We build special machines to order for electronics factories, about two of these a year, each for a single customer.
Their stores staff count the parts left on tape reels by hand. We need an enclosed automatic cell that counts them by X-ray and relabels the reels.

1. Reels are 178 mm, to EIA-481, for 8 mm tape, up to 0.8 kg. One load is at least 25 reels, run unattended at 100 an hour.
2. It must count parts down to 1.0 × 0.5 mm and put a new 50 × 40 mm label on each counted reel.
3. Later customers will want 381 mm reels, and reels standing on edge in racks, with another gripper. The imaging section must take 381 mm from the start. The handling must carry 7 kg at its end and be able to tip it through 90°.
4. We must be able to repair the handling ourselves with parts on general sale, so no closed ready-made robot.
5. Operators load standing, with reels between 900 and 1,400 mm above the floor.
6. With its doors shut, everything that sticks out must fit in 3.3 m length, 3.1 m depth and 3.0 m height. Mass is at most 1,800 kg.
7. Radiation is at most 1 µSv/h, measured 100 mm outside the cell.
8. Nobody may reach moving parts. Opening any door or removable panel stops movement and X-rays. A push of 100 N must not open the guard.
9. Supply is 220 V single phase, 5 kW, and air at 6 bar.
10. This is a premium product; reliability comes before price. We are frame and sheet-metal machine builders with two fitters and a 500 kg hoist. We can't pay for tooling that needs a long run.

---

**Working out the load**

A common reel is 12 mm thick, but EIA-481 allows up to 14.4 mm. With three rods, two start full and one empty: counted reels fill the empty rod, then the first one emptied. A 190 mm rod with a tapered tip has 182 mm of straight length and holds only 12 of the thickest reels. Two such rods give 24, one short of the need.

The rods are therefore 200 mm long. Their 192 mm of straight length holds 13 of the thickest reels, or 15 common ones with room for their new labels. That gives 26 to 30 reels without a separate output rack. The deck is 1,000 mm high, so the stacks begin at 1,040 mm and the rod tips stand at 1,240 mm. The arm brings a reel over a rod with the reel's top 24 mm above the tip, so even the thickest clears it by 9.6 mm.

**Shield the counter, not the room**

Lead in the guard walls would cover 2 × (2.78 + 2.24) × 2.3 = 23 m². At 4 mm, or 45 kg/m², that is over 1,000 kg before any roof, and it breaks the mass limit. A lead-lined box of 800 × 1,000 mm round the counter needs about 2.3 m², or 104 kg.

Steel alone loses too. If a tenth-value layer is 0.6 mm of lead or 3.6 mm of steel (an estimate near 70 keV), 4 mm of lead becomes 24 mm of steel. The shield, estimated at 290 kg as lifted, would gain about 330 kg and be too heavy for the hoist.

The walls are therefore 4 mm steel with 4 mm lead. The 80 kV tube sits on the roof and shines down on a flat detector of 430 × 430 mm. Its 0.14 mm pixels put 3.6 pixels across a 0.5 mm part.

**A low mouth: drawer and shutter**

If the arm laid reels inside the box, the opening would have to pass its wrist, which reaches 254 mm above the reel. A drawer needs a mouth only 440 × 80 mm. It runs out 550 mm on two profile rails, and its 385 mm carbon-covered window takes a 381 mm reel. A 12 mm pin centres the hub.

A 200 W servo turns a ball screw of 10 mm lead: 2π × 0.64 N m × 0.9 / 0.010 m = 360 N, against the 340 N rated. At 400 mm/s the screw turns at 2,400 rpm.

A steel and lead shutter closes the mouth. It weighs about 11 kg, or 109 N. The air cylinder lifts it with 415 N, and a spring-applied rod lock holds it when the air is dumped. Its switches are off after 2 mm of lift, and the mouth opens only after 20 mm.

**Why six axes**

A four-axis horizontal arm can't tip a reel. A gantry would have to cover about 600 × 1,120 mm, with its beams over the loading doors, and would still need rotary axes at its end. A six-axis arm does all of it from one foot. It reaches 50 + 440 + 421 = 911 mm to the wrist centre. The farthest stack is 836 mm from its base axis, and the hand itself spans 100 mm of that.

**Torque for 7 kg**

The worst pose is the arm stretched level. The sums take the load's centre at the flange, 0.951 m from the shoulder (J2).

- **Load at J2:** 7 × 9.81 × 0.951 = 65 N m.
- **Links at J2:** an estimated 18 kg centred 0.49 m out adds 87 N m. The total is 152 N m of the 178 rated.
- **Motor at J2:** 2.4 N m × 120 × 0.7 = 202 N m.
- **Elbow (J3):** 7 × 9.81 × 0.511 = 35 N m, plus an estimated 24 for the links, of 67. The 8 N m left let the load's centre lie at most 0.1 m beyond the flange.
- **Flange (J6):** a load centred 0.10 m to the side uses all of its 7 N m.

Each joint has a strain wave reducer with its own crossed roller bearing. Five have a frameless motor and a brake on the same axis. J5 has a housed servo and a belt, because the fork leaves no length for a motor in line.

At J1 and J2 twelve M6 screws of class 12.9 on a 72 mm circle carry the torque by friction: 12 × 12.75 kN × 0.15 × 0.036 m = 826 N m, against a peak of 459. A pilot centres each link, and a single diamond pin only clocks it.

**A hand the rod can pass through**

A gripper on the rim would need room between the stacks. Three suction cups stand on the closed hub face instead, and the rod passes through a 16 mm hole between them. The hole is 100 mm from the flange axis, so a tall rod rises in front of the wrist. The cups hold 3 × 9 = 27 N against 7.8 N. A sprung probe finds the top reel.

**Lines through turning joints**

External hoses would catch on rods and printer. The 48 V bus, data cable and air hose run through the hollow joints; the tube at J1 has a 20 mm bore. J4 and J6 have slip rings with air unions. Across J5 the lines lie in two loose turns, which bend but don't twist.

**Table and guard**

The table is welded 80 × 80 × 5 mm steel tube with 20 mm aluminium deck plates. The guard is mostly slotted aluminium profile, 40 × 40 and 40 × 80 mm, with clear polycarbonate above stainless steel. A light curtain on the left would leave no stopping distance: the arm's axis is only 370 mm inside that wall. Screwed panes, a sheet and keyed panels close it beside its door.

Magnets alone can't keep the doors shut. The nearest stack is only about 0.2 m behind the front door, and a 40 N magnet halfway across that door gives way to about 20 N at the handle, so a hand could reach the arm before it stops. The switch of each of the five doors therefore has a spring-driven lock, which grips a pin on the door and holds 1,000 N.

The yellow hold button or a stop button brings everything to rest. The locks open once the torque is off, the arm's encoders show standstill and 3 s have passed. A drawer that coasts evenly from 400 mm/s to rest within its 550 mm needs at most 2 × 550 / 400 = 2.75 s. Anyone shut inside presses the button on top of the lock. With the mains off, these buttons are an arm's length behind the lift-out panels, and the narrow door's is reached from the front door.

**Making two a year**

Profiles and tubes are sawn and drilled in jigs. Metal sheet and plate are laser cut, and folded where needed; clear panes are routed. None of this needs dies of its own.

The six arm links are sand castings in A356 aluminium, with walls of about 7 mm. An upper arm milled from solid would start as a 20 kg block, and its closed hollow couldn't be reached. Patterns for so few arms are the price of owning the arm. Hubs and motor housings are turned, and covers are printed in PA12.

Reducers, motors, bearings, drive boards, rails, tube, detector, printer and switches are bought.

**Building it and opening it**

The table comes first, then the cabinet under it, detector and drawer. The shield is lowered over them along two guide pins, by two M16 eyes good for 500 kg as a pair at 45°. Its service covers go on afterwards. The arm is built on a bench and set on its pedestal. The walls are assembled flat and stood up.

Detector and drawer are reached through two openings of 320 × 520 mm in the shield's back. Tube and controller come out through the hood's side, toward the end door.

**Check against the brief**

1. Load: met, 30 reels of 12 mm or 26 of 14.4 mm, each of up to 0.8 kg. The arm's path over the rods, and past full stacks down to the lowest reel, is to be tested at low speed before release. Rate: to be tested. Drawer and shutter take about 4 s of the 36 s per reel.
2. Counting small parts: to be tested. Labelling: to be tested. The 60 × 42 mm pad lies wholly over the reel, but the label is blown across a 6.5 mm gap.
3. 381 mm imaging: met, as the reel passes the 440 mm mouth and its shadow of about 400 mm falls on the 430 mm detector. Tipping: met, as J5 turns 120° either way. 7 kg: to be tested. On estimated link masses the rated torques hold it at rest, with its centre at most 0.1 m beyond the flange. The present hand takes only 178 mm reels.
4. Own repair: met in the layout, since each joint's drive is put together from separate parts, though some are glued. Parts on general sale: to be tested against suppliers' ranges, above all for the ring-shaped drive boards and the slip rings.
5. Loading height: met, 1,040 to 1,240 mm.
6. Size: met, 2.99 × 2.76 × 2.65 m with hose, isolator, tote and roof display. Mass: met on an estimate of 1,400 kg, or 1,540 kg with a tenth added.
7. Radiation: to be tested by survey. Roof and service covers are 12 mm steel without lead and rely on seeing only scatter. That is 12 / 3.6 = 3.3 tenth-value layers, against 6.7 in the lead of the walls, which see only scatter too. The dose behind them must be worked out before release, and lead added if it is too high.
8. Interlocks: met. Five doors, three lift-out panels and the shield's two service covers feed a two-channel stop; the screwed panes have no switch, but need a tool. Reach to moving parts: to be tested. All five doors stay locked until everything stands still, and a pull of 100 N at a handle puts about 195 N on a lock that holds 1,000 N. But the lock holds a door at its foot, so the gap that a pull opens higher up must be measured. The arm's stopping time must be measured too, because the desk panel lifts out without a key. The 100 N push: not met yet. For the screwed panes, still to be tested, the estimate is 15 mm of movement against 32 mm of profile behind each edge. The three lift-out panels miss it from inside. Each has four 40 N magnets, which give way to about 70 N outward at the desk panel's top edge, and to about 80 N at the foot of the two keyed panels, below their locks. Each panel needs a latch at that edge, which isn't in the model yet.
9. Power: met. 3,480 W of supplies at 90% efficiency, plus 700 W for X-ray and printer, make 4.6 kW. The total stays within 5 kW down to an efficiency of 3,480 / 4,300 = 81%. Air: met at 6 bar.
10. Cost: not costed. Hoist: met, with the shield at about 290 kg of the 500. Tooling: met, with sand patterns but no dies. Reliability: not shown; the lives of reducers, bearings and moving lines must be worked out for 100 reels an hour.

Weak spots remain. At 250°/s J1's reducer turns at 5,000 rpm, about 4% above the usual grease limit for its size, so its rating must be confirmed on order, or J1 held to 240°/s. The arm can reach the guard, and only the controller's safety-rated zones keep it off. Structural strength isn't shown: castings, table and lifting points must be calculated, then load tested, before release.

design.py (build123d, millimetres) builds the pieces and their assembly, and ends with product, the parts list, where each made piece names the folder of its shop programs. Its other words: bodies: what moves as one, the first standing still; joins: how the copies of a body hold; joints: a tree, each at 0 in the pose drawn; stops: copies that meet at the end of a range; couples: gears, screws, belts and cables; cables: drawn only; order: each copy with the way it comes from, and how far; show: about six seconds of the product at work; carries: the load of its use; yearly: how many are made in a year; spec: the ratings, loads, sizes and flows of such a product; drives: what moves each axis; tools: tool points with their payload; tolerances: datums, sizes and fits that matter, by piece. Part 1 of 7:

FILE: design.py
"""X-ray reel counting cell: a glazed guard round a table with a six-axis arm, reel nests, a shielded counter and a printer."""

import functools
import math
from collections import defaultdict, namedtuple
from contextlib import contextmanager
from types import SimpleNamespace as Sizes

from build123d import *


# ---------------------------------------------------------------- guard
LENGTH, DEPTH, HEIGHT = 2780, 2240, 2300
PROFILE, WIDE = 40, 80  # slot 8 profiles, 40 x 40 and 40 x 80
SLOT, LIP, SLOT_DEPTH, SLOT_ROOM, CORE = 8.2, 4.5, 12.25, 20, 6.8
POST, POST_ROUND, POST_WALL = 85, 52, 3
UNDER = 100  # gap under the frame
SILL, LINTEL = UNDER + WIDE, HEIGHT - PROFILE
WAIST = 1110  # middle of the mid-rails
DESK_RAIL = 1070
FRONT_UPRIGHTS, MULLION = (912, 1855), 1398  # near edges
LEFT_UPRIGHTS = (912, 1280, 1832)
HATCH_RAILS = (1269, 1427)
ROOF_BEAMS = (460, 932, 1875)
PANE, SKIN, PANEL_GRIP, SQUEEZE = 5, 1.5, 10, 0.18
PULLS, PULL_HEIGHT, PULL_SIZE = (1190, 1657), 885, (125, 55)
HOSE_BAY_LOCKS, END_BAY_LOCKS = (130, (900,)), (60, (1062, 922))  # distance from the far upright, heights
LOCK_HOLE, LOCK_DEEP, LOCK_SQUARE, LOCK_TONGUE = 19.2, 10, 8, (18, 4, 9)  # the tongue's width, thickness and reach into the slot
PANEL_SET, PANEL_GAP, BLOCK_HOLE = 8, 3, 16  # panels on blocks or catches: depth of their back, gap at their edges
BLOCKED_PANE, HATCH_PANE, BLOCKED_SHEET, CORNER_BLOCK = 8, 12, 3, 30  # no slot holds their edges, so they are thicker; a block's distance from a corner
CATCH_HEIGHTS = (300, 760)
GUSSET, GUSSET_HOLE, GUSSET_WALL = 40, 25, 6
FOOT_INSET, CASTORS = 110, (1720, 2560)
CASTOR_PLATE, CASTOR_HOLES = (160, 50, 6), 110

# ---------------------------------------------------------------- doors
STILE, DOOR_THICK, DOOR_WALL, DOOR_CORE, DOOR_GAP = 35, 30, 3, 5, 3
DOOR_SWINGS = dict(front=93, left=175, narrow=100, end=92, rear=175)  # until a shelf, a station or the wall is met
HINGE_HEIGHTS = (340, 880, 1247, 2103)
HINGE_LONG, HINGE_LEAF, HINGE_THICK, HINGE_OUT, HINGE_PITCH = 54, 27, 6, 7, 30
HANDLE_PITCH, HANDLE_OUT = 128, 45
HANDLE_HEIGHT, HIGH_HANDLE = 1224, 1673
DOOR_STOP, STOP_INSET, SWITCH_GAP = (80, 2, 20, 5), 100, 3  # a stop's length, leg, height and pad
DOOR_PIN, DOOR_POCKET = (10, 8), (18, 10)  # the pin's head and the lock's pocket: diameter, depth in the lock; the room between them is for the door's swing

# ---------------------------------------------------------------- operator's place
PANEL_BOX, PANEL_BOX_HEIGHT = (330, 275, 45), 1548
SCREEN, SCREEN_CUT = (250, 190), (232, 172)
VESA = 100  # VESA 100
STATION, STATION_HEIGHT, STATION_PITCH, STATION_SEAM, STATION_SKIRT = (72, 152, 70), 1356, 39, 42, (110, 10)
GLAND_LONG, GLAND_OUT = 34, 30
ISOLATOR, ISOLATOR_HEIGHT, KEY_BOX, KEY_HEIGHT = (100, 130, 85), 1300, (72, 80, 60), 1480  # on the right wall
LAMP_FOOT, LAMP_OUT, LAMP_D, LAMP_TIER = 1895, 100, 60, 76
SHELF_TOP, SHELF_THICK, SHELF_DEEP, SHELF_NARROW = 1086, 12, 330, 225
SHELF_EDGES = (955, 1440, 1700, 1915)
BEARER, BEARER_PLACES = (30, 15), (45, 200)
MOUSE_AT, STATION_LOOP = (1745, -200), 1185
TOTE, TOTE_AT, TOTE_FLUTES = (200, 450, 115), (1090, -245), (20, 20)  # the flutes' pitch and number
DISPLAY, DISPLAY_AT, DISPLAY_FEET = (560, 275, 315), (345, 2062), 140
TRAY_ENDS, TRAY_Y, TRAY_Z = (100, 1000), 520, 2135

# ---------------------------------------------------------------- table
TUBE, TUBE_WALL = 80, 5
LEG_X, LEG_Y = (130, 1000, 1870), (180, 1860)
DECK, DECK_THICK = 1000, 20
DECK_EDGES = (42, 1940)
LEG_FOOT, FOOT_PLATE, STRETCHER = 100, 12, 200
CABINET, CABINET_AT, CABINET_WAYS = (780, 300, 600), (1700, 700), 180
VENT, VENT_BORE, VENT_PITCH, VENT_HEIGHTS = 150, 116, 136, (130, 470)  # air comes in low and leaves high
DIN_ROWS, CABINET_ENTRY, CABINET_SHEET = ((-315, 450), (-170, 295), (-315, 135)), 76, 1.5  # each row's first edge and height
DIN_PITCH, WELD_NUT = 130, 11

# ---------------------------------------------------------------- reels and stations
REEL_D, REEL_THICK, REEL_HUB, REEL_CORE = 178, 12, 13.2, 62  # EIA-481 reel, 7 inch
NESTS = ((452, 298, 10), (695, 458, 10), (682, 654, 11))  # x, y, reels
NEST_D, NEST_THICK, NEST_FOOT = 190, 5, (50, 35)
ROD_D, ROD_LONG = 12, 200  # the nests' rods and the drawer's pin leave 0.8 of play in the smallest EIA-481 hole, 12.8
ROD_SEAT = 25  # depth of the rod in the nest's foot
PRINTER, PRINTER_AT = (250, 380, 260), (315, 1700)
LABEL_PAD, LABEL_PAD_OUT = (60, 42, 12), 33  # for labels of 50 x 40
PEEL_UP, LABEL_BLOW = 150, 6  # height of the peel edge, and how far a label is blown from there down on to the reel
AIR_UNIT_AT = (110, 1330)
HOSE_AT, HOSE_R, HOSE_PITCH, HOSE_TURNS, HOSE_ENTRY = (-55, 1115, 1045), 36, 82, 11, 1150
FENCE_X, FENCE_ENDS = 1052, (150, 810)

# ---------------------------------------------------------------- counter
SHIELD, SHIELD_AT, SHIELD_TOP = (800, 1000), (1500, 900), 1740
SHIELD_WALL, SHIELD_BEND, LEAD, RING, RING_THICK, SHIELD_ROOF = 4, 6, 4, 25, 6, 12
HOOD_SHEET, HOOD_LOW, HOOD_HIGH, HOOD_STEP = 2, 2070, 2240, 350
EAVES, HOOD_RIM, HOOD_LUG = (6, 32), 25, (40, 28, 4)  # the roof stands out further behind, where the hood's lugs lie
EYES_AT, GUIDE_PIN, GUIDE_PIN_PITCH = (300, -330), (12, 340), 600  # for lowering the shield
EYE = Sizes(m=16, shank=27, collar=35, collar_high=12, outer=63, inner=35, high=62)  # eye bolt DIN 580 M16
MONITOR, MONITOR_AT = (420, 400), (1540, 1995)
LEAK_PROBE_AT = (1815, 1448)
POT_MAGNET, SAFETY_SWITCH = (32, 7), (44, 18, 22)
SHIELD_SWITCH, FLAG_GAP, SWITCH_ASIDE = (44, 18, 11), 1, 6  # its top looks at a flag along the travel, and its side stands clear of the steel
SHUTTER_FLAG, COVER_FLAG = (30, 12), (20, 52, 4)
BEAM_AT = (1450, 1050)
LEAD_FLOOR_X, LEAD_FLOOR_Y, TRAP_D = (1080, 1828), (380, 1420), 50
SERVICE, SERVICE_Z, SERVICE_LAP, SERVICE_FRAME, SERVICE_RIM = (320, 520), 340, 30, 10, 28  # two openings in the shield's back
SERVICE_PLACES = [s * (SERVICE[0] / 2 + SERVICE_LAP) for s in (-1, 1)]
MOUTH, MOUTH_Z = 440, (20, 100)
DRAWER_TRAVEL, SHUTTER_TRAVEL = 550, 120
DRAWER_THICK, TONGUE, WINDOW_D, WINDOW_THICK, CARRIAGE = 12, (215, 420), 385, 2, (260, 410, 560)
RAIL_LONG, RAIL_START, RAIL_GAUGE, RAIL_PITCH, BLOCK_HIGH, BLOCKS = 720, -300, 510, 60, 28, (290, 380)
SCREW_Y, SCREW_Z, SCREW_ENDS, SCREW_LEAD, NUT_X, NUT_ARM = -335, 32, (-280, 360), 10, 330, 20
SUPPORT_FOOT = 24  # height of the feet of the ball screw's supports
DRAWER_MOTOR_BOLTS = 70  # bolt circle of a 60 mm servo flange
SHUTTER, SHUTTER_X, GUIDE = (580, 150, 10), -326, (20, 40, 290)
ROD_LOCK = 58  # length of the lock on the cylinder's head
CABLE_WAY, HOSE_WAY = (CABINET_AT[0], CABINET_AT[1] - CABINET_WAYS), (1200, 600)  # the only ways through the shield's floor

# ---------------------------------------------------------------- arm
ARM_AT, PEDESTAL, PEDESTAL_BOLTS = (370, 1130), (300, 24), 250
ARM_PINS = ((-88, -50), (88, -50))  # through foot, pedestal and deck
ARM_PIN, FOOT_SLOT, FOOT_SEAT = 8, 10, 11  # the foot takes the first in a hole and the second in a slot: their diameter, the slot's length, the depth of both
BASE_WAY = 130  # the board, encoder and brake of J1 come out through the deck
SHOULDER_UP, SHOULDER_OUT, UPPER_ARM, ELBOW_UP, FOREARM, FLANGE_OUT = 350, 50, 440, 35, 420, 90
POSE = dict(J1=80, J2=0, J3=10, J4=0, J5=80, J6=0)
RANGES = dict(J1=(-170, 170), J2=(-100, 135), J3=(-180, 70), J4=(-185, 185), J5=(-120, 120), J6=(-360, 360))
STOCK, DRAFT = 2.5, math.tan(math.radians(1.5))  # machining stock and draft of the castings
PILOT, LINK_GAP, COLLAR = 3, 1, 3  # spigot depth, gap between links, the motor housing's flange
ARM_FOOT, ARM_FOOT_THICK, ARM_BOLTS = 200, 18, 160
WAIST_TOP = 200  # J1 output face
SIDE = 90  # the mouths of J2 and J3 lie this far beside the arm's plane
BIG_BARREL, SMALL_BARREL, NOSE = 166, 132, 100
TURRET_BACK, ELBOW_BACK, RIM, PORT_RIM, CAST_WALL = 90, 58, 14, 16, 7
BIG_HUB = Sizes(d=200, thick=15, spigot=150, high=5, pcd=184, first=20, flange=16)  # the bolted flanges of turret and forearm; first: the angle of a screw
SMALL_HUB = Sizes(d=124, thick=10, spigot=84, high=4, pcd=112, first=30, flange=11)
STOP_RIB = (96, 12)  # reach and width of the base's rib, which the stop screw of J1 meets 2 degrees past its range
PIN_LONG = 16  # of the pins that clock reducers and links
PIN_TIGHT, PIN_PLAY, PIN_FLANK = 0.03, 0.03, 30  # a diamond pin in H7 holes: its shank's interference, its head's play, the angle of its flats
DIAMOND_LANDS = {3: 0.5, 4: 0.7, 6: 1}  # the pins of these diameters are diamond pins, with lands this wide
ARM_THICK, ARM_FLOOR = 76, 12
ROLL_OUT = 190  # J4 output face, from the elbow
FORK_GAP, FORK_OUT, FORK_ROOT, FORK_TAIL, FORK_RADII = 45, 58, 78, 130, (44, 48)
WRIST_SIDE, WRIST_BACK, WRIST_D, WRIST_BOSS, WRIST_PORT = 42, 44, (86, 80, 68), 64, 47
TRUNNION = (60, 78, 10)  # bearing 6812
BOND = 0.03  # room for retaining compound
TRUNNION_SEAT = TRUNNION[1] + BOND
COVER_SCREWS = ((-58, -38), (-58, 38), (-166, 0))
# Lofts: place along the link, the section's two ends across it, half its width, fullness
TURRET_ROWS = ((222, -81, 81, 81, 2), (243, -79, 85, 74, 2.05), (264, -70, 95, 62, 2.2), (285, -56, 108, 54, 2.4), (315, -38, 120, 52, 2.7), (345, -24, 124, 52, 3))
UPPER_ARM_ROWS = ((15, -72, 72, 30, 3), (85, -63, 63, 30, 3), (155, -54, 54, 29, 3), (225, -49, 49, 28, 3), (295, -48, 48, 28, 3), (365, -51, 51, 29, 3), (430, -55, 55, 30, 3))
ELBOW_ROWS = ((0, -56, 58, 42, 3), (40, -50, 76, 43, 2.8), (80, -35, 84, 46, 2.4), (120, -19, 84, 48, 2.1), (155, -13, 83, 48, 2))
FOREARM_ROWS = ((-208, -48, 48, 48, 2), (-186, -46, 46, 48, 2.2), (-164, -42, 42, 49, 2.5), (-142, -39, 39, 50, 2.8), (-120, -38, 38, 51, 3))
BELT_PITCH, BELT_WIDE, BELT_SET = 3, 9, 3  # HTD 3M; a motor slides by BELT_SET to tension its belt
WRIST_BELT, DRAWER_BELT = (44, 44, 125), (30, 30, 100)  # teeth: driver, driven, belt
STEM_D, STEM_LONG, HAND_THICK, HAND_OFFSET = 44, 65, 8, 100
CUP_D, CUP_CIRCLE, CUP_HIGH = 18, 20, 17  # the cups stand on the closed face of the reel's hub, between keyways and windows
TOOL_PCD, TOOL_PILOT, TOOL_RECESS, TOOL_SPIGOT = 31.5, 20, 5, (40, 6)  # ISO 9409-1-31.5-4-M5
TOOL_D, TOOL_HIGH = 63, 17
BOARD, BOARD_HOLES, BOARD_AT = (44, 44, 1.6), 36, -56
BOARD_PLUGS = dict(arm=(13, 0), probe=(-3, -15), ejector=(-3, 15))
STEM_WAY, EJECTOR_X, PROBE_X = 14, 36, 76
LET_GO = 80  # the hand rises this far from a reel that it has set down
BRAKE_PILOT, BRAKE_GRIP, TUBE_SEAT, CARRIER = 1.5, 9, 3, (8, 4)  # a cable tube's carrier: its distance behind the board, its thickness
SOCKETS = (277, 323)  # in and out, round a drive's board
TOOL_SOCKET = (4.5, 14, 6)  # JST PH, six ways: J6's board has it in place of the bus outlet
BEARING_SLIDE, SPRING_FREE, SPRING_FITTED, SPRING_SHOULDER = 0.02, 3, 2, 1.5  # a motor's rear bearing floats in an H7 seat, on a wave spring
BEARING_PLAY = 0.06  # along a ball bearing's axis
WAVE_SPRINGS = {"Large": (0.4, 4, 50), "Medium": (0.4, 4, 75), "Small": (0.3, 3, 35)}  # strip, waves, newtons as fitted
SLIP_RINGS, AIR_UNION = {"Roll": (26, 30, 0), "Tool": (22, 19, 70)}, (14, 7)  # diameter, length, the angle of the air port
SLIP_SPIGOT, SLIP_TETHER, SLIP_LEADS = 4, 1, (30, 12)  # the rotor's depth in the tube end; the tether's eyes; angle and depth of the stator's leads
BELT_COVER, CABLE_COVER = 39, 36
WRIST_COIL = Sizes(r=32.5, top=26, rise=Vector(-10, 0, 6), leaves=824)  # the lines' slack round J5: radius, height over the cheek, place in the trunnion, last angle


def drive(name, gear, reducer, output, inlet, motor, axle, grams):
    """Sizes of a joint's drive. z = 0 is the seat of the reducer's flange, and the output looks up."""
    d = Sizes(name=name, gear=gear, grams=grams)
    d.od, d.flange, d.pcd, d.count, d.m, d.body, d.depth = reducer
    d.out, d.out_d, d.out_pcd, d.out_count, d.out_m, d.pin = output
    d.low, d.in_d, d.in_pcd, d.in_m, d.shaft, d.bore = inlet
    d.motor, d.stator, d.stack, d.coil, d.gap, d.rotor, d.brake, d.socket = motor
    d.axle, d.way, d.bearing, d.bearing_wide, d.flat, d.tube, d.collar, d.tube_bearing = axle
    d.mouth, d.fit, d.land = d.out - PILOT - LINK_GAP, d.body + 4, 3 * d.m + 3
    d.stack_top = d.low - 6 - d.in_m
    d.floor = d.stack_top - d.stack - d.coil - 1.5
    d.back = d.floor - d.bearing_wide - SPRING_FITTED - SPRING_SHOULDER
    d.board = d.back - d.brake - 6
    d.end, d.bolt, d.tail = d.board - BOARD[2] - sum(CARRIER), d.stator / 2 - 4, d.axle - 0.4
    return d


SMALL_MOTOR = ("Small", 50, 14, 4, 35, 26, 12, (8, 11, 6)), (17, 13.5, 26, 5, 0.5, 12, 31, (15, 21))
LARGE = drive("Large", 32, (147, 11, 132, 12, 5, 115, 32.5), (25, 97, 72, 12, 6, 6), (-39.5, 54, 45, 4, 44, 36),
              ("Large", 85, 23, 5.5, 63, 51, 16, (12, 24, 10)), (30, 25, 42, 7, 1, 22, 51, (25, 32)), (3060, 900, 400))
MEDIUM = drive("Medium", 25, (115, 9, 102, 12, 4, 90, 27.5), (21, 76, 57, 12, 4, 4), (-33.5, 42, 35.5, 3, 35, 29),
               ("Medium", 70, 18, 5, 51, 40, 14, (10, 18, 8)), (25, 21, 37, 7, 0.8, 18, 42, (25, 32)), (1428, 420, 200))
ROLL = drive("Roll", 17, (84, 7, 74, 12, 3, 64, 28.5), (20, 54, 40, 12, 3, 3), (-35.5, 32, 25.5, 3, 24, 19), *SMALL_MOTOR, (680, 200, 120))
PITCH = drive("Pitch", 17, (84, 7, 74, 12, 3, 64, 6), (26, 54, 40, 12, 3, 3), (-13, 32, 25.5, 3, 24, 19), *SMALL_MOTOR, (420, 200, 80))
TOOL = drive("Tool", 14, (74, 7, 64, 8, 3, 54, 26), (19, 53, 47, 8, 3, 3), (-32.5, 32, 25.5, 3, 18, 14), *SMALL_MOTOR, (483, 142, 74))

# Metric screws: pitch, tap drill, clearance hole, cap head, button head, key
METRIC = {3: (0.5, 2.5, 3.4, 5.5, 5.7, 2.5), 4: (0.7, 3.3, 4.5, 7, 7.6, 3), 5: (0.8, 4.2, 5.5, 8.5, 9.5, 4), 6: (1, 5, 6.6, 10, 10.5, 5),
          8: (1.25, 6.8, 9, 13, 14, 6), 10: (1.25, 8.8, 11, 16, 17.5, 8), 12: (1.75, 10.2, 13.5, 18, 21, 10), 16: (2, 14, 17.5, 24, 28, 14)}
CAP, BUTTON, SUNK, GRUB = "ISO4762", "ISO7380", "ISO10642", "ISO4026"
SUNK_HEAD, WASHERS = 2.24, {4: (9, 4.3, 0.8), 12: (24, 13, 2.5), 16: (30, 17, 3)}
RIVET_NUTS = {4: (6, 10.5, 4.5), 5: (7, 12, 5.5), 8: (11, 18, 8), 12: (16, 25, 12)}  # hole, length, thread


# ================================================================ the layout's records
X, Y, Z, ORIGIN = Vector(1, 0, 0), Vector(0, 1, 0), Vector(0, 0, 1), Vector(0, 0, 0)
CUT = Mode.SUBTRACT
PIECES, PLACES, BODIES, HOLES = {}, defaultdict(list), defaultdict(list), defaultdict(list)
JOINS, JOINTS, STOPS, COUPLES, DRIVES, CABLES, STEPS = [], [], [], [], [], [], [[]]
BARS, SHEETS, GASKETS, SLOT_NUTS, STRIPS = {}, {}, {}, {}, {}
Bore = namedtuple("Bore", "at along d depth m thread sink kind")


def numbers(v, digits=4):
    return [round(c, digits) + 0.0 for c in v]


def pose(at=ORIGIN, z=Z, x=None):
    """A place with its z axis along z."""
    z = Vector(z)
    return Location(Plane(Vector(at), x_dir=x or (X if abs(z.X) < 0.9 else Y), z_dir=z))


def circle_of(d, count, z=0, start=0):
    return [Vector(d / 2, 0, z).rotate(Axis.Z, start + 360 * k / count) for k in range(count)]


def corners(w, h, z=0, at=(0, 0)):
    return [Vector(at[0] + i * w / 2, at[1] + j * h / 2, z) for i, j in ((-1, -1), (1, -1), (1, 1), (-1, 1))]


def made(name, material, finish, **more):
    PIECES.setdefault(name, dict(folder=name.lower().replace(" ", "_"), material=material, finish=finish, **more))
    return name


def bought(name, what, material, finish, grams, **more):
    PIECES.setdefault(name, dict(bought=what, material=material, finish=finish, grams=grams, **more))
    return name


def piece_of(copy):
    return copy.rpartition("-")[0]


def place_of(copy):
    return PLACES[piece_of(copy)][int(copy.rpartition("-")[2]) - 1]


def join(a, b, how):
    JOINS.append([a, b, how])


def thread(name, male, m, start, end):
    PIECES[name].setdefault("threads", []).append({"male": male, "d": m, "pitch": METRIC[m][0], "from": numbers(start), "to": numbers(end)})


class Site:
    """A frame of reference on one body. What is placed, drilled and screwed there goes into the records, in the order of assembly."""

    def __init__(self, at=None, body="frame"):
        self.at, self.body = at or Location(), body

    def on(self, at=None, body=None):
        return Site(self.at * (at or Location()), body or self.body)

    def point(self, p):
        return (self.at * Pos(Vector(p))).position

    def way(self, v):
        return self.point(v) - self.at.position

    def place(self, name, at=None):
        PLACES[name].append(self.at * (at or Location()))
        BODIES[self.body].append(f"{name}-{len(PLACES[name])}")
        return BODIES[self.body][-1]

    def put(self, copies, way=None, travel=0, then=None, **more):
        """They come from way, by travel; then: a second move, further out."""
        if then:
            more["path"] = [numbers(self.way(way) * travel), numbers(self.way(then))]
        elif way:
            more |= {"from": numbers(self.way(way), 6), "travel": travel}
        STEPS[-1].append({"put": copies, **more})
        return copies

    def fit(self, name, at=None, way=None, travel=0, **more):
        return self.put([self.place(name, at)], way, travel, **more)[0]

    @contextmanager
    def group(self, name, way=None, travel=0, then=None):
        STEPS.append([])
        yield
        steps = STEPS.pop()
        STEPS[-1].append({"group": name, "steps": steps})
        self.put(["@" + name], way, travel, then)

    @contextmanager
    def before(self, step):
        """What is fitted here goes in ahead of an earlier step."""
        STEPS.append([])
        yield
        steps = STEPS.pop()
        at = next(k for k, other in enumerate(STEPS[-1]) if other is step)
        STEPS[-1][at:at] = steps

    def bore(self, copy, at, along, d, depth, m=0, length=0, sink=0, kind="drill"):
        """A hole of a series, noted in the coordinates of the piece that it goes through."""
        name, own = piece_of(copy), Site(place_of(copy).inverse() * self.at)
        hole = Bore(tuple(numbers(own.point(at), 3)), tuple(numbers(own.way(along), 6)), d, round(depth, 2), m, round(length, 2), round(sink, 2), kind)
        if not any(math.dist(h.at + h.along, hole.at + hole.along) < 0.01 and h.d == d for h in HOLES[name]):
            HOLES[name].append(hole)
            if m and "bought" in PIECES[name]:
                thread(name, False, m, hole.at, Vector(hole.at) + Vector(hole.along) * length)

    def tap(self, copy, at, along, m, length):
        drilled = (m, length) if "bought" in PIECES[piece_of(copy)] else (METRIC[m][1], length + 3 * METRIC[m][0])
        self.bore(copy, at, along, *drilled, m, length)

    def screws(self, kind, m, length, spots, out, through, into, grip, deep=0, well=0, slot=False, recess=0, then=None):
        """Screws whose heads bear at the spots and look toward out. They pass through grip of the first copies into a thread
        (deep: its length, where it runs through) or a slot nut; well: the depth of a counterbore over the head; recess: of any other hollow."""
        name, out = f"{kind} M{m}x{length}", Vector(out)
        PIECES.setdefault(name, {"bought": name})
        pitch, _, clear, head = METRIC[m][:4]
        for spot in map(Vector, spots):
            for k, copy in enumerate(through):
                self.bore(copy, spot, -out, clear, grip, sink=SUNK_HEAD * m * (kind == SUNK and k == 0))
            if well:
                self.bore(through[0], spot + out * well, -out, head + 0.5, well, kind="flat")
            if slot:
                self.slot_nut(m, spot - out * (grip + LIP), out, into, through[0], then)
            elif into:
                self.tap(into, spot - out * grip, -out, m, deep or math.ceil(length - grip + 1.5 * pitch))
        return self.put([self.place(name, pose(spot, out)) for spot in spots], out, length + well + recess + 5, then)

    def slot_nut(self, m, seat, out, host, fitting, then):
        """The frame's M8 nuts slide in from the profile's end. The smaller ones drop into the slot ahead of their fitting, and take a quarter turn."""
        kind, grams = ("slide-in, 16 long", 9) if m == 8 else ("hammer head with spring, 16 x 7.8", 5)
        along = Site(self.at.inverse() * place_of(host)).way(Z)
        nut = self.place(bought(f"Slot nut M{m}", f"T-slot nut for slot 8, M{m}, {kind}", "mild steel", "zinc steel", grams), pose(seat, out, along))
        self.bore(nut, seat + out * 1.2, -out, m, 7.6, m, 7.6)
        if m == 8:
            SLOT_NUTS[host].append(nut)
        else:
            with self.before(next(step for step in STEPS[-1] if fitting in step.get("put", ()))):
                self.put([nut], out, 20, then, turn={"at": numbers(self.point(seat)), "axis": numbers(self.way(out)), "angle": 90})

    def dowels(self, d, length, spots, out, host, sunk, cover=None, depth=0):
        """Pins pressed sunk deep into host, standing toward out. cover, the copy just fitted, goes on after them: it has reamed holes of that depth.
        A diamond pin is relieved toward and away from the site's axis, so that it only clocks, and leaves the centring to the pilot."""
        name, out, diamond = f"ISO2338 {d}x{length}", Vector(out), d in DIAMOND_LANDS
        if diamond:
            what = f"diamond locating pin, hardened and ground, shank {d + PIN_TIGHT:g} h6, head {d - PIN_PLAY:g} h6, {length} long"
            name = bought(f"Diamond pin {d}x{length}", what, "tool steel", "ground steel", round(d**2 * length / 210, 1))
        PIECES.setdefault(name, {"bought": name})
        pins = [self.place(name, pose(spot - out * sunk, out, Vector(spot.X, spot.Y) if diamond else None)) for spot in map(Vector, spots)]
        for pin, spot in zip(pins, spots):
            join(pin, host, "press")
            self.bore(host, spot, -out, d, sunk + 1, kind="ream")
            if cover:
                self.bore(cover, spot, out, d, depth, kind="ream")
        self.put(pins, out, length + 5)
        if cover:
            step = STEPS[-1].pop()
            STEPS[-1].insert(-2 if STEPS[-1][-1]["put"][0].startswith("@") else -1, step)

    def set_screw(self, hub, m, length, tip, out, wall):
        """A set screw through a hub's wall, with its tip on the shaft."""
        name = f"{GRUB} M{m}x{length}"
        PIECES.setdefault(name, {"bought": name})
        self.tap(hub, tip + out * wall, -out, m, wall + 1.5)
        self.fit(name, pose(tip + out * length, out), out, wall + 5)

    def joint(self, name, kind, moves, at=ORIGIN, axis=Z, span=None, **more):
        JOINTS.append(dict(name=name, type=kind, on=self.body, moves=moves, at=numbers(self.point(at)), axis=numbers(self.way(axis), 8), **({"range": list(span)} if span else {}), **more))

    def path(self, *points):
        return [(self.body, self.point(p)) for p in points]


def rounded(path, r):
    """A path of (body, corner) as (body, point, direction), with each corner bent to the radius r."""
    legs = [b[1] - a[1] for a, b in zip(path, path[1:])]
    ways = [leg.normalized() for leg in legs]
    backs = [0, *(r * math.tan(math.radians(u.get_angle(v)) / 2) for u, v in zip(ways, ways[1:])), 0]
    room = [min(1, leg.length / (a + b + 1e-9)) for leg, a, b in zip(legs, backs, backs[1:])]
    vias = [(*path[0], ways[0])]
    for k, (body, p) in enumerate(path[1:-1], 1):
        back = backs[k] * min(room[k - 1], room[k])
        vias += [(body, p - ways[k - 1] * back, ways[k - 1]), (body, p + ways[k] * back, ways[k])]
    vias.append((*path[-1], ways[-1]))
    return [via for via, after in zip(vias, vias[1:]) if (after[1] - via[1]).length > 1.5 or via is vias[0]] + vias[-1:]


def lay(d, finish, vias):
    vias = vias[:1] + [via for before, via in zip(vias, vias[1:]) if (via[1] - before[1]).length > 1.5]
    CABLES.append(dict(d=d, finish=finish, through=[[body, numbers(p, 2), numbers(way)] for body, p, way in vias]))


def cable(d, finish, path, r=0):
    lay(d, finish, rounded(path, r or 4 * d))


def alongside(vias, offset):
    """The way of a core that starts at an offset from another, and keeps its place beside it through every bend."""
    out = []
    for (_, _, u), (body, p, v) in zip(vias[:1] + vias, vias):
        offset = offset - (u + v) * (offset.dot(v) / (1 + u.dot(v)))
        out.append((body, p + offset, v))
    return out


def loom(power, data, path, r):
    """Two power cores and a data cable, laid side by side along a path."""
    vias = rounded(path, r)
    across, rise = Site(pose(z=vias[0][2])), math.sqrt((power + data) ** 2 - power**2) / 2
    for d, finish, a, b in ((power, "red plastic", power / 2, -0.4 * rise), (power, "black plastic", -power / 2, -0.4 * rise), (data, "#7a4ab0 plastic", 0, 0.6 * rise)):
        lay(d, finish, alongside(vias, across.way((a, b, 0))))


# ================================================================ features that the pieces share
def block(x0, x1, y0, y1, z0, z1, mode=Mode.ADD):
    with Locations((min(x0, x1), min(y0, y1), min(z0, z1))):
        Box(abs(x1 - x0), abs(y1 - y0), abs(z1 - z0), align=Align.MIN, mode=mode)


def peg(d, z0, z1, at=None, mode=Mode.ADD):
    with Locations((at or Location()) * Pos(0, 0, (z0 + z1) / 2)):
        Cylinder(d / 2, abs(z1 - z0), mode=mode)


def slab(w, h, r, z0, z1, at=None, mode=Mode.ADD):
    with BuildSketch(Plane((at or Location()) * Pos(0, 0, z0))) as plan:
        RectangleRounded(w, h, r)
    extrude(plan.sketch, amount=z1 - z0, mode=mode)


def spun(points, at=None, mode=Mode.ADD):
    """Revolves an outline of (diameter, z) or (diameter, z, corner radius) about z."""
    at = at or Location()
    with BuildSketch(Plane(at * Plane.XZ.location)) as half:
        with BuildLine():
            Polyline([(p[0] / 2, p[1]) for p in points], close=True)
        make_face()
        for d, z, r in (p for p in points if len(p) == 3):
            fillet(half.vertices().sort_by_distance((d / 2, z, 0))[0], r)
    revolve(half.sketch, Axis(at), mode=mode)


def drill(name):
    """Cuts the piece's hole series. Threads are plain, at their major diameter."""
    for kind in (True, False):
        tools = []
        for h in HOLES[name]:
            if (h.kind == "flat") != kind:
                continue
            side = [(h.d, h.depth), (0, h.depth + 0.3 * h.d * (h.kind == "ream"))]
            if h.m and h.m != h.d:
                side = [(h.m, h.thread), (h.d, h.thread), (h.d, h.depth), (0, h.depth + 0.3 * h.d)]
            mouth = [(h.sink, 0), (h.d, (h.sink - h.d) / 2)] if h.sink else [(side[0][0], 0)]
            half = Face(Wire.make_polygon([(d / 2, 0, z) for d, z in [(0, 0), *mouth, *side]]))
            tools.append(Solid.revolve(half, 360, Axis.Z).moved(pose(h.at, h.along)))
        if tools:
            add(tools, mode=CUT)


def make_screw(kind, m, length):
    cap, button, key = METRIC[m][3:]
    tip, tall = min(0.12 * m, 0.6), {CAP: m, BUTTON: 0.55 * m}.get(kind, 0)
    head = {CAP: [(m, 0), (cap, 0), (cap, 0.9 * m), (cap - 0.16 * m, m)],
            BUTTON: [(m, 0), (button, 0), (button, 0.08 * m), (0.9 * button, 0.22 * m), (0.68 * button, 0.42 * m), (0.7 * m, tall)],
            SUNK: [(m, (1 - SUNK_HEAD) * m / 2), (SUNK_HEAD * m, 0)], GRUB: [(m, 0)]}[kind]
    with BuildPart() as screw:
        spun([(0, -length), (m - 2 * tip, -length), (m, tip - length), *head, (0, tall)])
        with BuildSketch(Plane.XY.offset(tall)):
            RegularPolygon((key if kind == CAP else 0.55 * m) / 2, 6, major_radius=False)
        extrude(amount=-(0.55 if kind == CAP else 0.35) * m, mode=CUT)
    return screw.part


def make_nut(m):
    with BuildPart() as nut:
        with BuildSketch():
            RegularPolygon(METRIC[m][3] / 2, 6, major_radius=False)
            Circle(m / 2, mode=CUT)
        extrude(amount={10: 5, 12: 10.8, 16: 14.8}[m])
    return nut.part


def make_rivet_nut(m):
    d, long, threaded = RIVET_NUTS[m]
    with BuildPart() as nut:  # without the collar that setting raises behind the wall
        spun([(1.13 * m, 0), (d + 1, 0), (d, -0.5), (d, -long), (m, -long), (m, threaded - long), (1.13 * m, threaded - long)])
    return nut.part


def make_cable_bush(d, wall):
    with BuildPart() as bush:
        spun([(d - 3, -wall - 2), (d - 0.6, -wall - 2), (d + 1, -wall), (d, -wall), (d, 0), (d + 4, 0), (d + 4, 2, 1), (d - 1, 2), (d - 3, 0.5)])
    return bush.part


def make_dowel(d, length):
    with BuildPart() as pin:
        spun([(0, 0), (0.8 * d, 0), (d, d / 10), (d, length - d / 10), (0.8 * d, length), (0, length)])
    return pin.part


def make_diamond_pin(d, length):
    """A round shank, and on it a head that bears on two lands, at +y and -y."""
    shank, head, half = d + PIN_TIGHT, d - PIN_PLAY, length / 2
    land, slope = DIAMOND_LANDS[d] / 2, math.tan(math.radians(PIN_FLANK))
    waist = land + slope * math.sqrt((head / 2) ** 2 - land**2)
    with BuildPart() as pin:
        spun([(0, 0), (0.8 * d, 0), (shank, d / 10), (shank, half), (head, half), (head, length - d / 5), (0.8 * d, length), (0, length)])
        with BuildSketch(Plane.XY.offset(half)) as relief:
            Circle(d)
            Polygon((waist, 0), (0, waist / slope), (-waist, 0), (0, -waist / slope), align=None, mode=CUT)
        extrude(relief.sketch, amount=half, dir=Z, mode=CUT)
    return pin.part


def sleeve(outer, inner, z0, z1):
    with BuildPart() as part:
        peg(outer, z0, z1)
        Hole(inner / 2)
    return part.part


def make_washer(m):
    return sleeve(*WASHERS[m][:2], 0, WASHERS[m][2])


def folded(w, h, t, r, flanges):
    """Sheet with a base of w x h outside on z = 0, and flanges {angle of their side: height outside} folded up."""
    back = {turn: (r + t) * (turn in flanges) for turn in (0, 90, 180, 270)}
    block(back[180] - w / 2, w / 2 - back[0], back[270] - h / 2, h / 2 - back[90], 0, t)
    for turn, high in flanges.items():
        reach, run = (w / 2, h) if turn % 180 == 0 else (h / 2, w)
        first, last = run / 2 - back[(turn + 90) % 360], run / 2 - back[(turn - 90) % 360]
        with BuildSketch(Plane(Rot(0, 0, turn) * Plane.XZ.offset(-first).location)) as edge:
            with Locations((reach - r - t, r + t)):
                Circle(r + t)
                Circle(r, mode=CUT)
                Rectangle(r + t, r + t, align=(Align.MIN, Align.MAX), mode=Mode.INTERSECT)
            with Locations((reach, r + t)):
                Rectangle(t, high - r - t, align=(Align.MAX, Align.MIN))
        extrude(edge.sketch, amount=first + last, dir=Vector(0, -1, 0).rotate(Axis.Z, turn))


# ================================================================ guard: pieces
def slot_outline():
    """A T-slot in the face y = 0, cut toward -y."""
    waist = LIP + 2.5
    half = [(SLOT / 2, 1), (SLOT / 2, -LIP), (SLOT_ROOM / 2, -LIP), (SLOT_ROOM / 2, -waist), (SLOT_ROOM / 2 - SLOT_DEPTH + waist, -SLOT_DEPTH)]
    return Face(Wire.make_polygon([(-x, y) for x, y in half] + half[::-1]))


@functools.cache
def section(kind):
    """The cross-section of a length of stock."""
    with BuildSketch() as cut:
        if kind in (PROFILE, WIDE):
            cells = [0] if kind == PROFILE else [-PROFILE / 2, PROFILE / 2]
            RectangleRounded(kind, PROFILE, 2)
            with Locations(*[Pos(x, s * PROFILE / 2) * Rot(0, 0, 90 - 90 * s) for x in cells for s in (1, -1)], *[Pos(s * kind / 2, 0) * Rot(0, 0, -90 * s) for s in (1, -1)]):
                add(slot_outline(), mode=CUT)
            with Locations(*[(x, 0) for x in cells]):
                Circle(CORE / 2, mode=CUT)
            with GridLocations(kind - 10, PROFILE - 10, 2, 2):
                Rectangle(5, 5, mode=CUT)
            if kind == WIDE:
                Polygon((12.5, -5), (12.5, 5), (7, 10.5), (7, 17), (-7, 17), (-7, 10.5), (-12.5, 5), (-12.5, -5), (-7, -10.5), (-7, -17), (7, -17), (7, -10.5), align=None, mode=CUT)
        elif kind == "post":
            line = POST - PROFILE / 2
            Rectangle(POST, POST, align=Align.MIN)
            fillet(cut.vertices().sort_by_distance((0, 0, 0))[0], POST_ROUND)
            with Locations(Pos(line, 0) * Rot(0, 0, 180), Pos(0, line) * Rot(0, 0, 90), Pos(POST, line) * Rot(0, 0, -90), Pos(line, POST)):
                add(slot_outline(), mode=CUT)
            with Locations((line, line)):
                Circle(CORE / 2, mode=CUT)
                with Locations((15, 15)):
                    Rectangle(5, 5, mode=CUT)
            far = POST - POST_WALL
            half = [(POST_ROUND, POST_WALL), (POST_ROUND, 8.5), (59, 15.5), (71, 15.5), (78, 8.5), (78, POST_WALL), (far, POST_WALL), (far, POST_ROUND), (76.5, POST_ROUND), (71, 57.5), (57.5, 57.5)]
            with BuildLine():
                Polyline(half + [(y, x) for x, y in half[-2::-1]])
                RadiusArc((POST_WALL, POST_ROUND), (POST_ROUND, POST_WALL), POST_WALL - POST_ROUND)
            make_face(mode=CUT)
        elif kind in ("stile", "transom"):
            room = SLOT_DEPTH - DOOR_WALL
            RectangleRounded(STILE, DOOR_THICK, 1)
            Circle(DOOR_CORE / 2, mode=CUT)
            with GridLocations(STILE - 2 * DOOR_WALL - room, 1, 2, 1):
                Rectangle(room, DOOR_THICK - 2 * DOOR_WALL, mode=CUT)
            with Locations(*[(s * STILE / 2, 0) for s in ((1,) if kind == "stile" else (1, -1))]):
                Rectangle(3 * DOOR_WALL, SLOT, mode=CUT)
        elif kind == "tube":
            RectangleRounded(TUBE, TUBE, 1.5 * TUBE_WALL)
            RectangleRounded(TUBE - 2 * TUBE_WALL, TUBE - 2 * TUBE_WALL, 0.5 * TUBE_WALL, mode=CUT)
        elif kind[0] == "flat":
            Rectangle(*kind[1:])
        else:
            Circle(kind[1] / 2)
            Circle(kind[1] / 2 - kind[2], mode=CUT)
    return cut.sketch


def bar(name):
    kind, length = BARS[name]
    with BuildPart() as part:
        extrude(section(kind), amount=length, dir=Z)
        drill(name)
    return part.part


def sheet(name):
    """A flat piece about its middle, less its windows and notches (x, y, width, height); a fifth size rounds its corners."""
    w, h, t, windows, *corner = SHEETS[name]
    with BuildPart() as part:
        with BuildSketch() as plan:
            Rectangle(w, h)
            if corner:
                fillet(plan.vertices(), *corner)
            for x, y, wide, high in windows:
                with Locations((x, y)):
                    RectangleRounded(wide, high, 4, mode=CUT)
        extrude(amount=t)
        drill(name)
    return part.part


def make_gasket(name):
    """As it is before the panel squeezes it."""
    w, h, t = GASKETS[name]
    with BuildPart() as gasket:
        Box(w + 2 * SLOT_DEPTH, h + 2 * SLOT_DEPTH, SLOT)
        Box(w, h, SLOT, mode=CUT)
        bed = 2 * (PANEL_GRIP - SQUEEZE * (SLOT_DEPTH - PANEL_GRIP))
        Box(w + bed, h + bed, t - SQUEEZE * (SLOT - t), mode=CUT)
    return gasket.part


def make_slot_strip(name):
    """What a wall takes from the roll, cut to lengths."""
    half = [(SLOT / 2, 0), (SLOT / 2, LIP), (SLOT / 2 + 0.4, LIP), (SLOT / 2 - 0.6, LIP + 2), (SLOT / 2 - 1, LIP + 2), (SLOT / 2 - 1, 1)]
    with BuildPart() as strip:
        for at, length in STRIPS[name]:
            with BuildSketch(Plane(at)):
                Polygon(*half, *[(-x, y) for x, y in half[::-1]], align=None)
            extrude(amount=length, dir=at.z_axis.direction)
    return strip.part


def make_slot_nut(m):
    with BuildPart() as nut:
        if m == 8:
            with BuildSketch(Plane.YZ):
                half = [(4.35, -6.4), (6.75, -4), (6.75, 0), (3.9, 0), (3.9, 1.2)]
                Polygon(*half, *[(-x, y) for x, y in half[::-1]], align=None)
            extrude(amount=8, both=True)
        else:  # a hammer head; the corners of its neck, which end the quarter turn, are left out
            spun([(0, -6.4), (11, -6.4), (16, -3.9), (16, 0), (7.6, 0), (7.6, 1.2), (0, 1.2)])
            block(-3.9, 3.9, -9, 9, -7, 2, Mode.INTERSECT)
        Hole(m / 2)
    return nut.part

def make_gusset():
    with BuildPart() as gusset:
        with BuildSketch(Plane.XZ):
            Polygon((0, 0), (GUSSET, 0), (GUSSET, GUSSET_WALL), (GUSSET_WALL, GUSSET), (0, GUSSET), align=None)
        extrude(amount=18, both=True)
        block(GUSSET_WALL, GUSSET, -14, 14, GUSSET_WALL, GUSSET, CUT)
        drill("Gusset")
    return gusset.part


def slot_block(name, long, high):
    """On the face of a profile that looks into an opening, with a rib in the slot; y points into the cell."""
    with BuildPart() as fitting:
        slab(long, 26, 2, 0, high, Pos(0, PANEL_SET + 13 - PROFILE / 2))
        block(-long / 2, long / 2, -4, 4, -2, 0)
        drill(name)
    return fitting.part


def make_panel_block():
    return slot_block("Panel block", 30, BLOCK_HOLE + 8)


def make_panel_catch():
    return slot_block("Panel catch", 46, 15)


def make_post_cap():
    with BuildPart() as cap:
        with BuildSketch() as plan:
            Rectangle(POST, POST, align=Align.MIN)
            fillet(plan.vertices().sort_by_distance((0, 0, 0))[0], POST_ROUND)
        extrude(amount=3)
        drill("Post cap")
    return cap.part


def levelling_foot(m, base, top):
    with BuildPart() as foot:
        spun([(0, 0), (base, 0), (base, 6, 2), (2 * m, 18), (1.2 * m, 20), (m, 20), (m, top - 1), (m - 2, top), (0, top)])
        with BuildSketch(Plane.XY.offset(22)):
            RegularPolygon(0.75 * m, 6, major_radius=False)
        extrude(amount=9)
    return foot.part


def make_guard_foot():
    return levelling_foot(12, 60, UNDER + 28)


def make_table_foot():
    return levelling_foot(16, 80, LEG_FOOT + 35)


def make_castor_fork():
    with BuildPart() as fork:
        with BuildSketch(Plane.XZ):
            Polygon((-24, 86), (-24, 74), (10, 28), (36, 28), (36, 50), (24, 86), align=None)
        extrude(amount=19, both=True)
        block(-30, 70, -16, 16, 0, 80, CUT)
        peg(10, -19, 19, pose((22, 0, 37.5), Y))
        spun([(0, 86), (52, 86), (52, 91), (30, UNDER - CASTOR_PLATE[2]), (12, UNDER - CASTOR_PLATE[2]), (12, UNDER + 28), (0, UNDER + 28)])
    return fork.part


def make_castor_wheel():
    with BuildPart() as wheel:
        spun([(10.2, -15), (75, -15, 6), (75, 15, 6), (10.2, 15)], pose((22, 0, 37.5), Y))
    return wheel.part


def hinge_leaf(name, side):
    """About the pin, with the frame's face at y = HINGE_OUT. The fixed leaf (side 1) has the pin."""
    knuckle, third = HINGE_OUT - 0.5, HINGE_LONG / 6
    with BuildPart() as leaf:
        slab(HINGE_LEAF - HINGE_OUT, HINGE_LONG, 2, HINGE_OUT - HINGE_THICK, HINGE_OUT, pose((side * (HINGE_LEAF + HINGE_OUT) / 2, 0, 0), Y))
        for z0, z1 in ((-HINGE_LONG / 2, -third - 0.1), (third + 0.1, HINGE_LONG / 2)) if side > 0 else ((-third, third),):
            peg(2 * knuckle, z0, z1)
            block(0, side * (HINGE_OUT + 2), HINGE_OUT - HINGE_THICK, HINGE_OUT, z0, z1)
        peg(*((5, -third - 1, third + 1) if side > 0 else (5.1, -third, third)), mode=Mode.ADD if side > 0 else CUT)
        drill(name)
    return leaf.part


def make_hinge_frame_leaf():
    return hinge_leaf("Hinge frame leaf", 1)


def make_hinge_door_leaf():
    return hinge_leaf("Hinge door leaf", -1)


def make_handle():
    with BuildPart() as handle:
        with BuildSketch(Plane.XZ) as bow:
            for reach, high, mode in ((HANDLE_PITCH / 2 + 11, HANDLE_OUT, Mode.ADD), (HANDLE_PITCH / 2 - 11, HANDLE_OUT - 13, CUT)):
                Polygon((reach, 0), (reach, high * 0.5), (reach - high * 0.45, high), (high * 0.45 - reach, high), (-reach, high * 0.5), (-reach, 0), align=None, mode=mode)
            fillet(bow.vertices().filter_by_position(Axis.Y, 1, HANDLE_OUT), 12)
        extrude(amount=11, both=True)
        fillet(handle.edges().filter_by(Plane.XZ).filter_by(lambda e: e.center().Z > 1), 3)
        drill("Handle")
    return handle.part


def make_door_switch():
    """With its lock: a sprung bolt inside, which isn't drawn, grips the pin behind its head. The button on top frees it from inside the cell."""
    with BuildPart() as switch:
        slab(110, 66, 4, 0, 16, Pos(0, 20))
        peg(14, 0, 11, pose((38, 52, 8), Y))
        peg(*DOOR_POCKET[:1], 0, DOOR_POCKET[1], Pos(0, DOOR_GAP + (STILE + PROFILE) / 2), CUT)
        drill("Door switch")
    return switch.part


def make_door_actuator():
    foot, (head, deep) = PROFILE - DOOR_THICK - SWITCH_GAP, DOOR_PIN
    tip = foot + SWITCH_GAP + deep
    with BuildPart() as actuator:
        slab(60, 24, 4, 0, foot)
        peg(6, 0, tip)
        peg(head, tip - 4, tip)
        drill("Door actuator")
    return actuator.part


def make_door_stop():
    """Its leg lies over the slot, in the door's gap; y points into the cell."""
    long, leg, high, pad = DOOR_STOP
    back = DOOR_THICK - PROFILE / 2 + pad
    with BuildPart() as stop:
        with BuildSketch(Plane.YZ):
            Polygon((-10, 0), (back + 8, 0), (back + 4, high), (back, high), (back, leg), (-10, leg), align=None)
        extrude(amount=long / 2, both=True)
        drill("Door stop")
    return stop.part


def make_door_stop_pad():
    long, leg, high, pad = DOOR_STOP
    with BuildPart() as rubber:
        slab(long - 4, high - leg - 2, 2, 0, pad, pose((0, DOOR_THICK - PROFILE / 2, (high + leg) / 2), Y))
    return rubber.part


def make_recessed_pull():
    w, h = PULL_SIZE
    with BuildPart() as pull:
        slab(w, h, 4, 0, 3)
        slab(w - 10, h - 10, 4, -15, 0)
        slab(w - 24, h - 22, 4, -13, 3, mode=CUT)
        block(-20, 20, 4.6 - h / 2, h / 2 - 4.6, -SKIN - 2, -SKIN)  # barbs behind the panel
        slab(w - 24, h - 22, 4, -13, 3, mode=CUT)
    return pull.part


def make_panel_lock():
    with BuildPart() as lock:
        spun([(12.1, 5), (22, 5), (28, 2), (28, 0), (19, 0), (19, -LOCK_DEEP), (12.1, -LOCK_DEEP)])
        with BuildSketch(Plane.XY.offset(-LOCK_DEEP)):  # a quarter turn of room for the plug's lug
            Circle(8.2)
            with Locations((-1, -1)):
                Rectangle(10, 10, align=Align.MIN, mode=Mode.INTERSECT)
        extrude(amount=2.2, mode=CUT)
    return lock.part


def make_panel_lock_plug():
    end = -LOCK_DEEP - 0.1
    with BuildPart() as plug:
        spun([(0, 6), (15, 6), (15, 5.1), (12, 5.1), (12, end), (0, end)])
        block(0, 7.8, -1, 1, end, end + 2)
        slab(LOCK_SQUARE, LOCK_SQUARE, 1, end - LOCK_TONGUE[1] + 1, end)
        block(-1, 1, -5, 5, 2, 6, CUT)
        drill("Panel lock plug")
    return plug.part


def lock_tongue(locks, bay=None):
    """It reaches into the far upright; with a bay, its other end reaches across that into the near one."""
    wide, thick, reach = LOCK_TONGUE
    ahead, behind = locks[0] + reach, bay[1] - bay[0] - locks[0] + reach if bay else wide / 2
    with BuildPart() as tongue:
        with BuildSketch():
            with Locations(((ahead - behind) / 2, 0)):
                RectangleRounded(ahead + behind, wide, 6)
            RectangleRounded(LOCK_SQUARE + 0.2, LOCK_SQUARE + 0.2, 1, mode=CUT)
        extrude(amount=thick)
    return tongue.part


def make_hose_bay_tongue():
    return lock_tongue(HOSE_BAY_LOCKS, HOSE_BAY)


def make_end_bay_tongue():
    return lock_tongue(END_BAY_LOCKS)


def make_end_bay_double_tongue():
    return lock_tongue(END_BAY_LOCKS, END_BAY)


def make_panel_lock_nut():
    with BuildPart() as nut:
        with BuildSketch(Plane.XY.offset(-SKIN)):
            RegularPolygon(12, 6, major_radius=False)
            Circle(9.5, mode=CUT)
        extrude(amount=-4)
    return nut.part


# ================================================================ operator's place: pieces
def make_panel_box():
    w, h, deep = PANEL_BOX
    with BuildPart() as box:
        folded(w, h, SKIN, SKIN, dict.fromkeys((0, 90, 180, 270), deep))
        slab(SCREEN_CUT[0] + 1, SCREEN_CUT[1] + 1, 3, 0, SKIN, mode=CUT)
    return box.part


def make_touch_panel():
    with BuildPart() as panel:
        slab(*SCREEN, 5, 0, 5)
        slab(*SCREEN_CUT, 3, -PANEL_BOX[2], 0)
        slab(SCREEN[0] - 24, SCREEN[1] - 24, 1, 4, 5, mode=CUT)
        drill("Touch panel")
    return panel.part


def glass(w, h, z, at=None):
    """A screen's face, with room round it in its bezel."""
    with BuildPart() as pane:
        slab(w - 3, h - 3, 1, z - 1, z, at)
    return pane.part


def make_touch_panel_glass():
    return glass(SCREEN[0] - 24, SCREEN[1] - 24, 5)


def gland(x, box):
    """A cable gland under a box on the wall."""
    at = pose((x, -box[1] / 2, GLAND_OUT), -Y)
    with BuildSketch(Plane(at)) as flats:
        RegularPolygon(11, 6, major_radius=False)
    extrude(flats.sketch, amount=5)
    spun([(0, 0), (19, 0), (19, 12), (22, 12), (22, GLAND_LONG, 4), (0, GLAND_LONG)], at)


def make_isolator():
    with BuildPart() as box:
        slab(*ISOLATOR[:2], 8, 0, ISOLATOR[2])
        fillet(box.faces().sort_by(Axis.Z)[-1].edges(), 4)
        for s in (-1, 1):
            gland(s * PROFILE / 2, ISOLATOR)
        drill("Isolator")
    return box.part


def make_isolator_handle():
    top = ISOLATOR[2]
    with BuildPart() as knob:
        peg(56, top, top + 10)
        slab(14, 64, 5, top + 10, top + 32)
        peg(8, -7, 7, pose((0, 20, top + 21), X), CUT)  # for the padlock
    return knob.part


def make_key_switch():
    top = KEY_BOX[2]
    with BuildPart() as box:
        slab(*KEY_BOX[:2], 6, 0, top)
        gland(0, KEY_BOX)
        peg(29, top, top + 14)
        slab(2.4, 22, 1, top + 14, top + 38)
        drill("Key switch")
    return box.part


def station_skirts(mode):
    """Between its corners the lid's sides step down into the base."""
    long, deep = STATION_SKIRT
    for s in (-1, 1):
        with BuildSketch(Plane.YZ.offset(s * STATION[0] / 2)) as skirt, Locations((0, STATION_SEAM - deep / 2)):
            Trapezoid(long, deep, 60, rotation=180)
        extrude(skirt.sketch, amount=-s * 3, mode=mode)


def make_station_base():
    with BuildPart() as base:
        slab(*STATION[:2], 6, 0, STATION_SEAM)
        station_skirts(CUT)
        gland(0, STATION)
        drill("Station base")
    return base.part


def make_station_lid():
    with BuildPart() as lid:
        slab(*STATION[:2], 6, STATION_SEAM, STATION[2])
        fillet(lid.faces().sort_by(Axis.Z)[-1].edges(), 3)
        station_skirts(Mode.ADD)
        for y in (0, -STATION_PITCH):
            peg(30, STATION[2], STATION[2] + 7, Pos(0, y))
        drill("Station lid")
    return lid.part


def make_stop_collar():
    with BuildPart() as collar:
        spun([(0, 0), (44, 0), (44, 1.5), (29, 1.5), (29, 12), (0, 12)], Pos(0, STATION_PITCH, STATION[2]))
    return collar.part


def make_stop_button():
    with BuildPart() as head:
        spun([(0, 12), (20, 12), (20, 20), (40, 22), (40, 37, 8), (0, 39)], Pos(0, STATION_PITCH, STATION[2]))
    return head.part


def push_button(y):
    with BuildPart() as button:
        spun([(0, 7), (24, 7), (24, 12, 2), (0, 12)], Pos(0, y, STATION[2]))
    return button.part


def make_hold_button():
    return push_button(0)


def make_reset_button():
    return push_button(-STATION_PITCH)


def make_lamp_elbow():
    with BuildPart() as elbow:
        spun([(0, 0), (72, 0), (72, 8), (56, 12), (46, 40), (26, 52), (26, LAMP_OUT), (0, LAMP_OUT)])
        spun([(0, -18), (52, -18, 6), (52, 18, 6), (0, 18)], pose((0, 0, LAMP_OUT), X))
        spun([(0, 0), (28, 0), (28, 32), (LAMP_D, 38), (LAMP_D, 70), (0, 70)], pose((0, 0, LAMP_OUT), Y))
        drill("Lamp elbow")
    return elbow.part


def lamp_tier(k):
    with BuildPart() as tier:
        spun([(0, 0), (LAMP_D - 2, 0), (LAMP_D, 2), (LAMP_D, LAMP_TIER - 2), (LAMP_D - 2, LAMP_TIER), (0, LAMP_TIER)], pose((0, 70 + k * LAMP_TIER, LAMP_OUT), Y))
    return tier.part


def make_lamp_body():
    return lamp_tier(0)


def make_green_lamp():
    return lamp_tier(1)


def make_amber_lamp():
    return lamp_tier(2)


def make_red_lamp():
    return lamp_tier(3)


def make_shelf_bracket():
    with BuildPart() as bracket:
        block(-15, 15, -5, 0, -118, 0)
        block(-15, 15, -250, 0, -5, 0)
        for x in (-15, 12):  # a flange and a brace on each side
            with BuildSketch(Plane.YZ.offset(x)):
                Polygon((-4, -118), (-8, -118), (-14, -66), (-100, -19), (-250, -9), (-250, -4), (-4, -4), align=None)
                Polygon((-14, -48), (-14, -19), (-68, -19), align=None, mode=CUT)
            extrude(amount=3)
        drill("Shelf bracket")
    return bracket.part


def shelf(name, outline):
    with BuildPart() as board:
        with BuildSketch() as plan:
            Polygon(*outline, align=None)
            fillet(plan.vertices().filter_by_position(Axis.Y, -SHELF_DEEP, -1), 20)
        extrude(amount=SHELF_THICK)
        drill(name)
    return board.part


def make_tote_shelf():
    wide = SHELF_EDGES[1] - SHELF_EDGES[0] - 3
    return shelf("Tote shelf", [(0, 0), (0, -SHELF_DEEP), (wide, -SHELF_DEEP), (wide, 0)])


def make_desk_shelf():
    step, wide = (x - SHELF_EDGES[1] for x in SHELF_EDGES[2:])
    return shelf("Desk shelf", [(0, 0), (0, -SHELF_NARROW), (step, -SHELF_NARROW), (step, -SHELF_DEEP), (wide, -SHELF_DEEP), (wide, 0)])
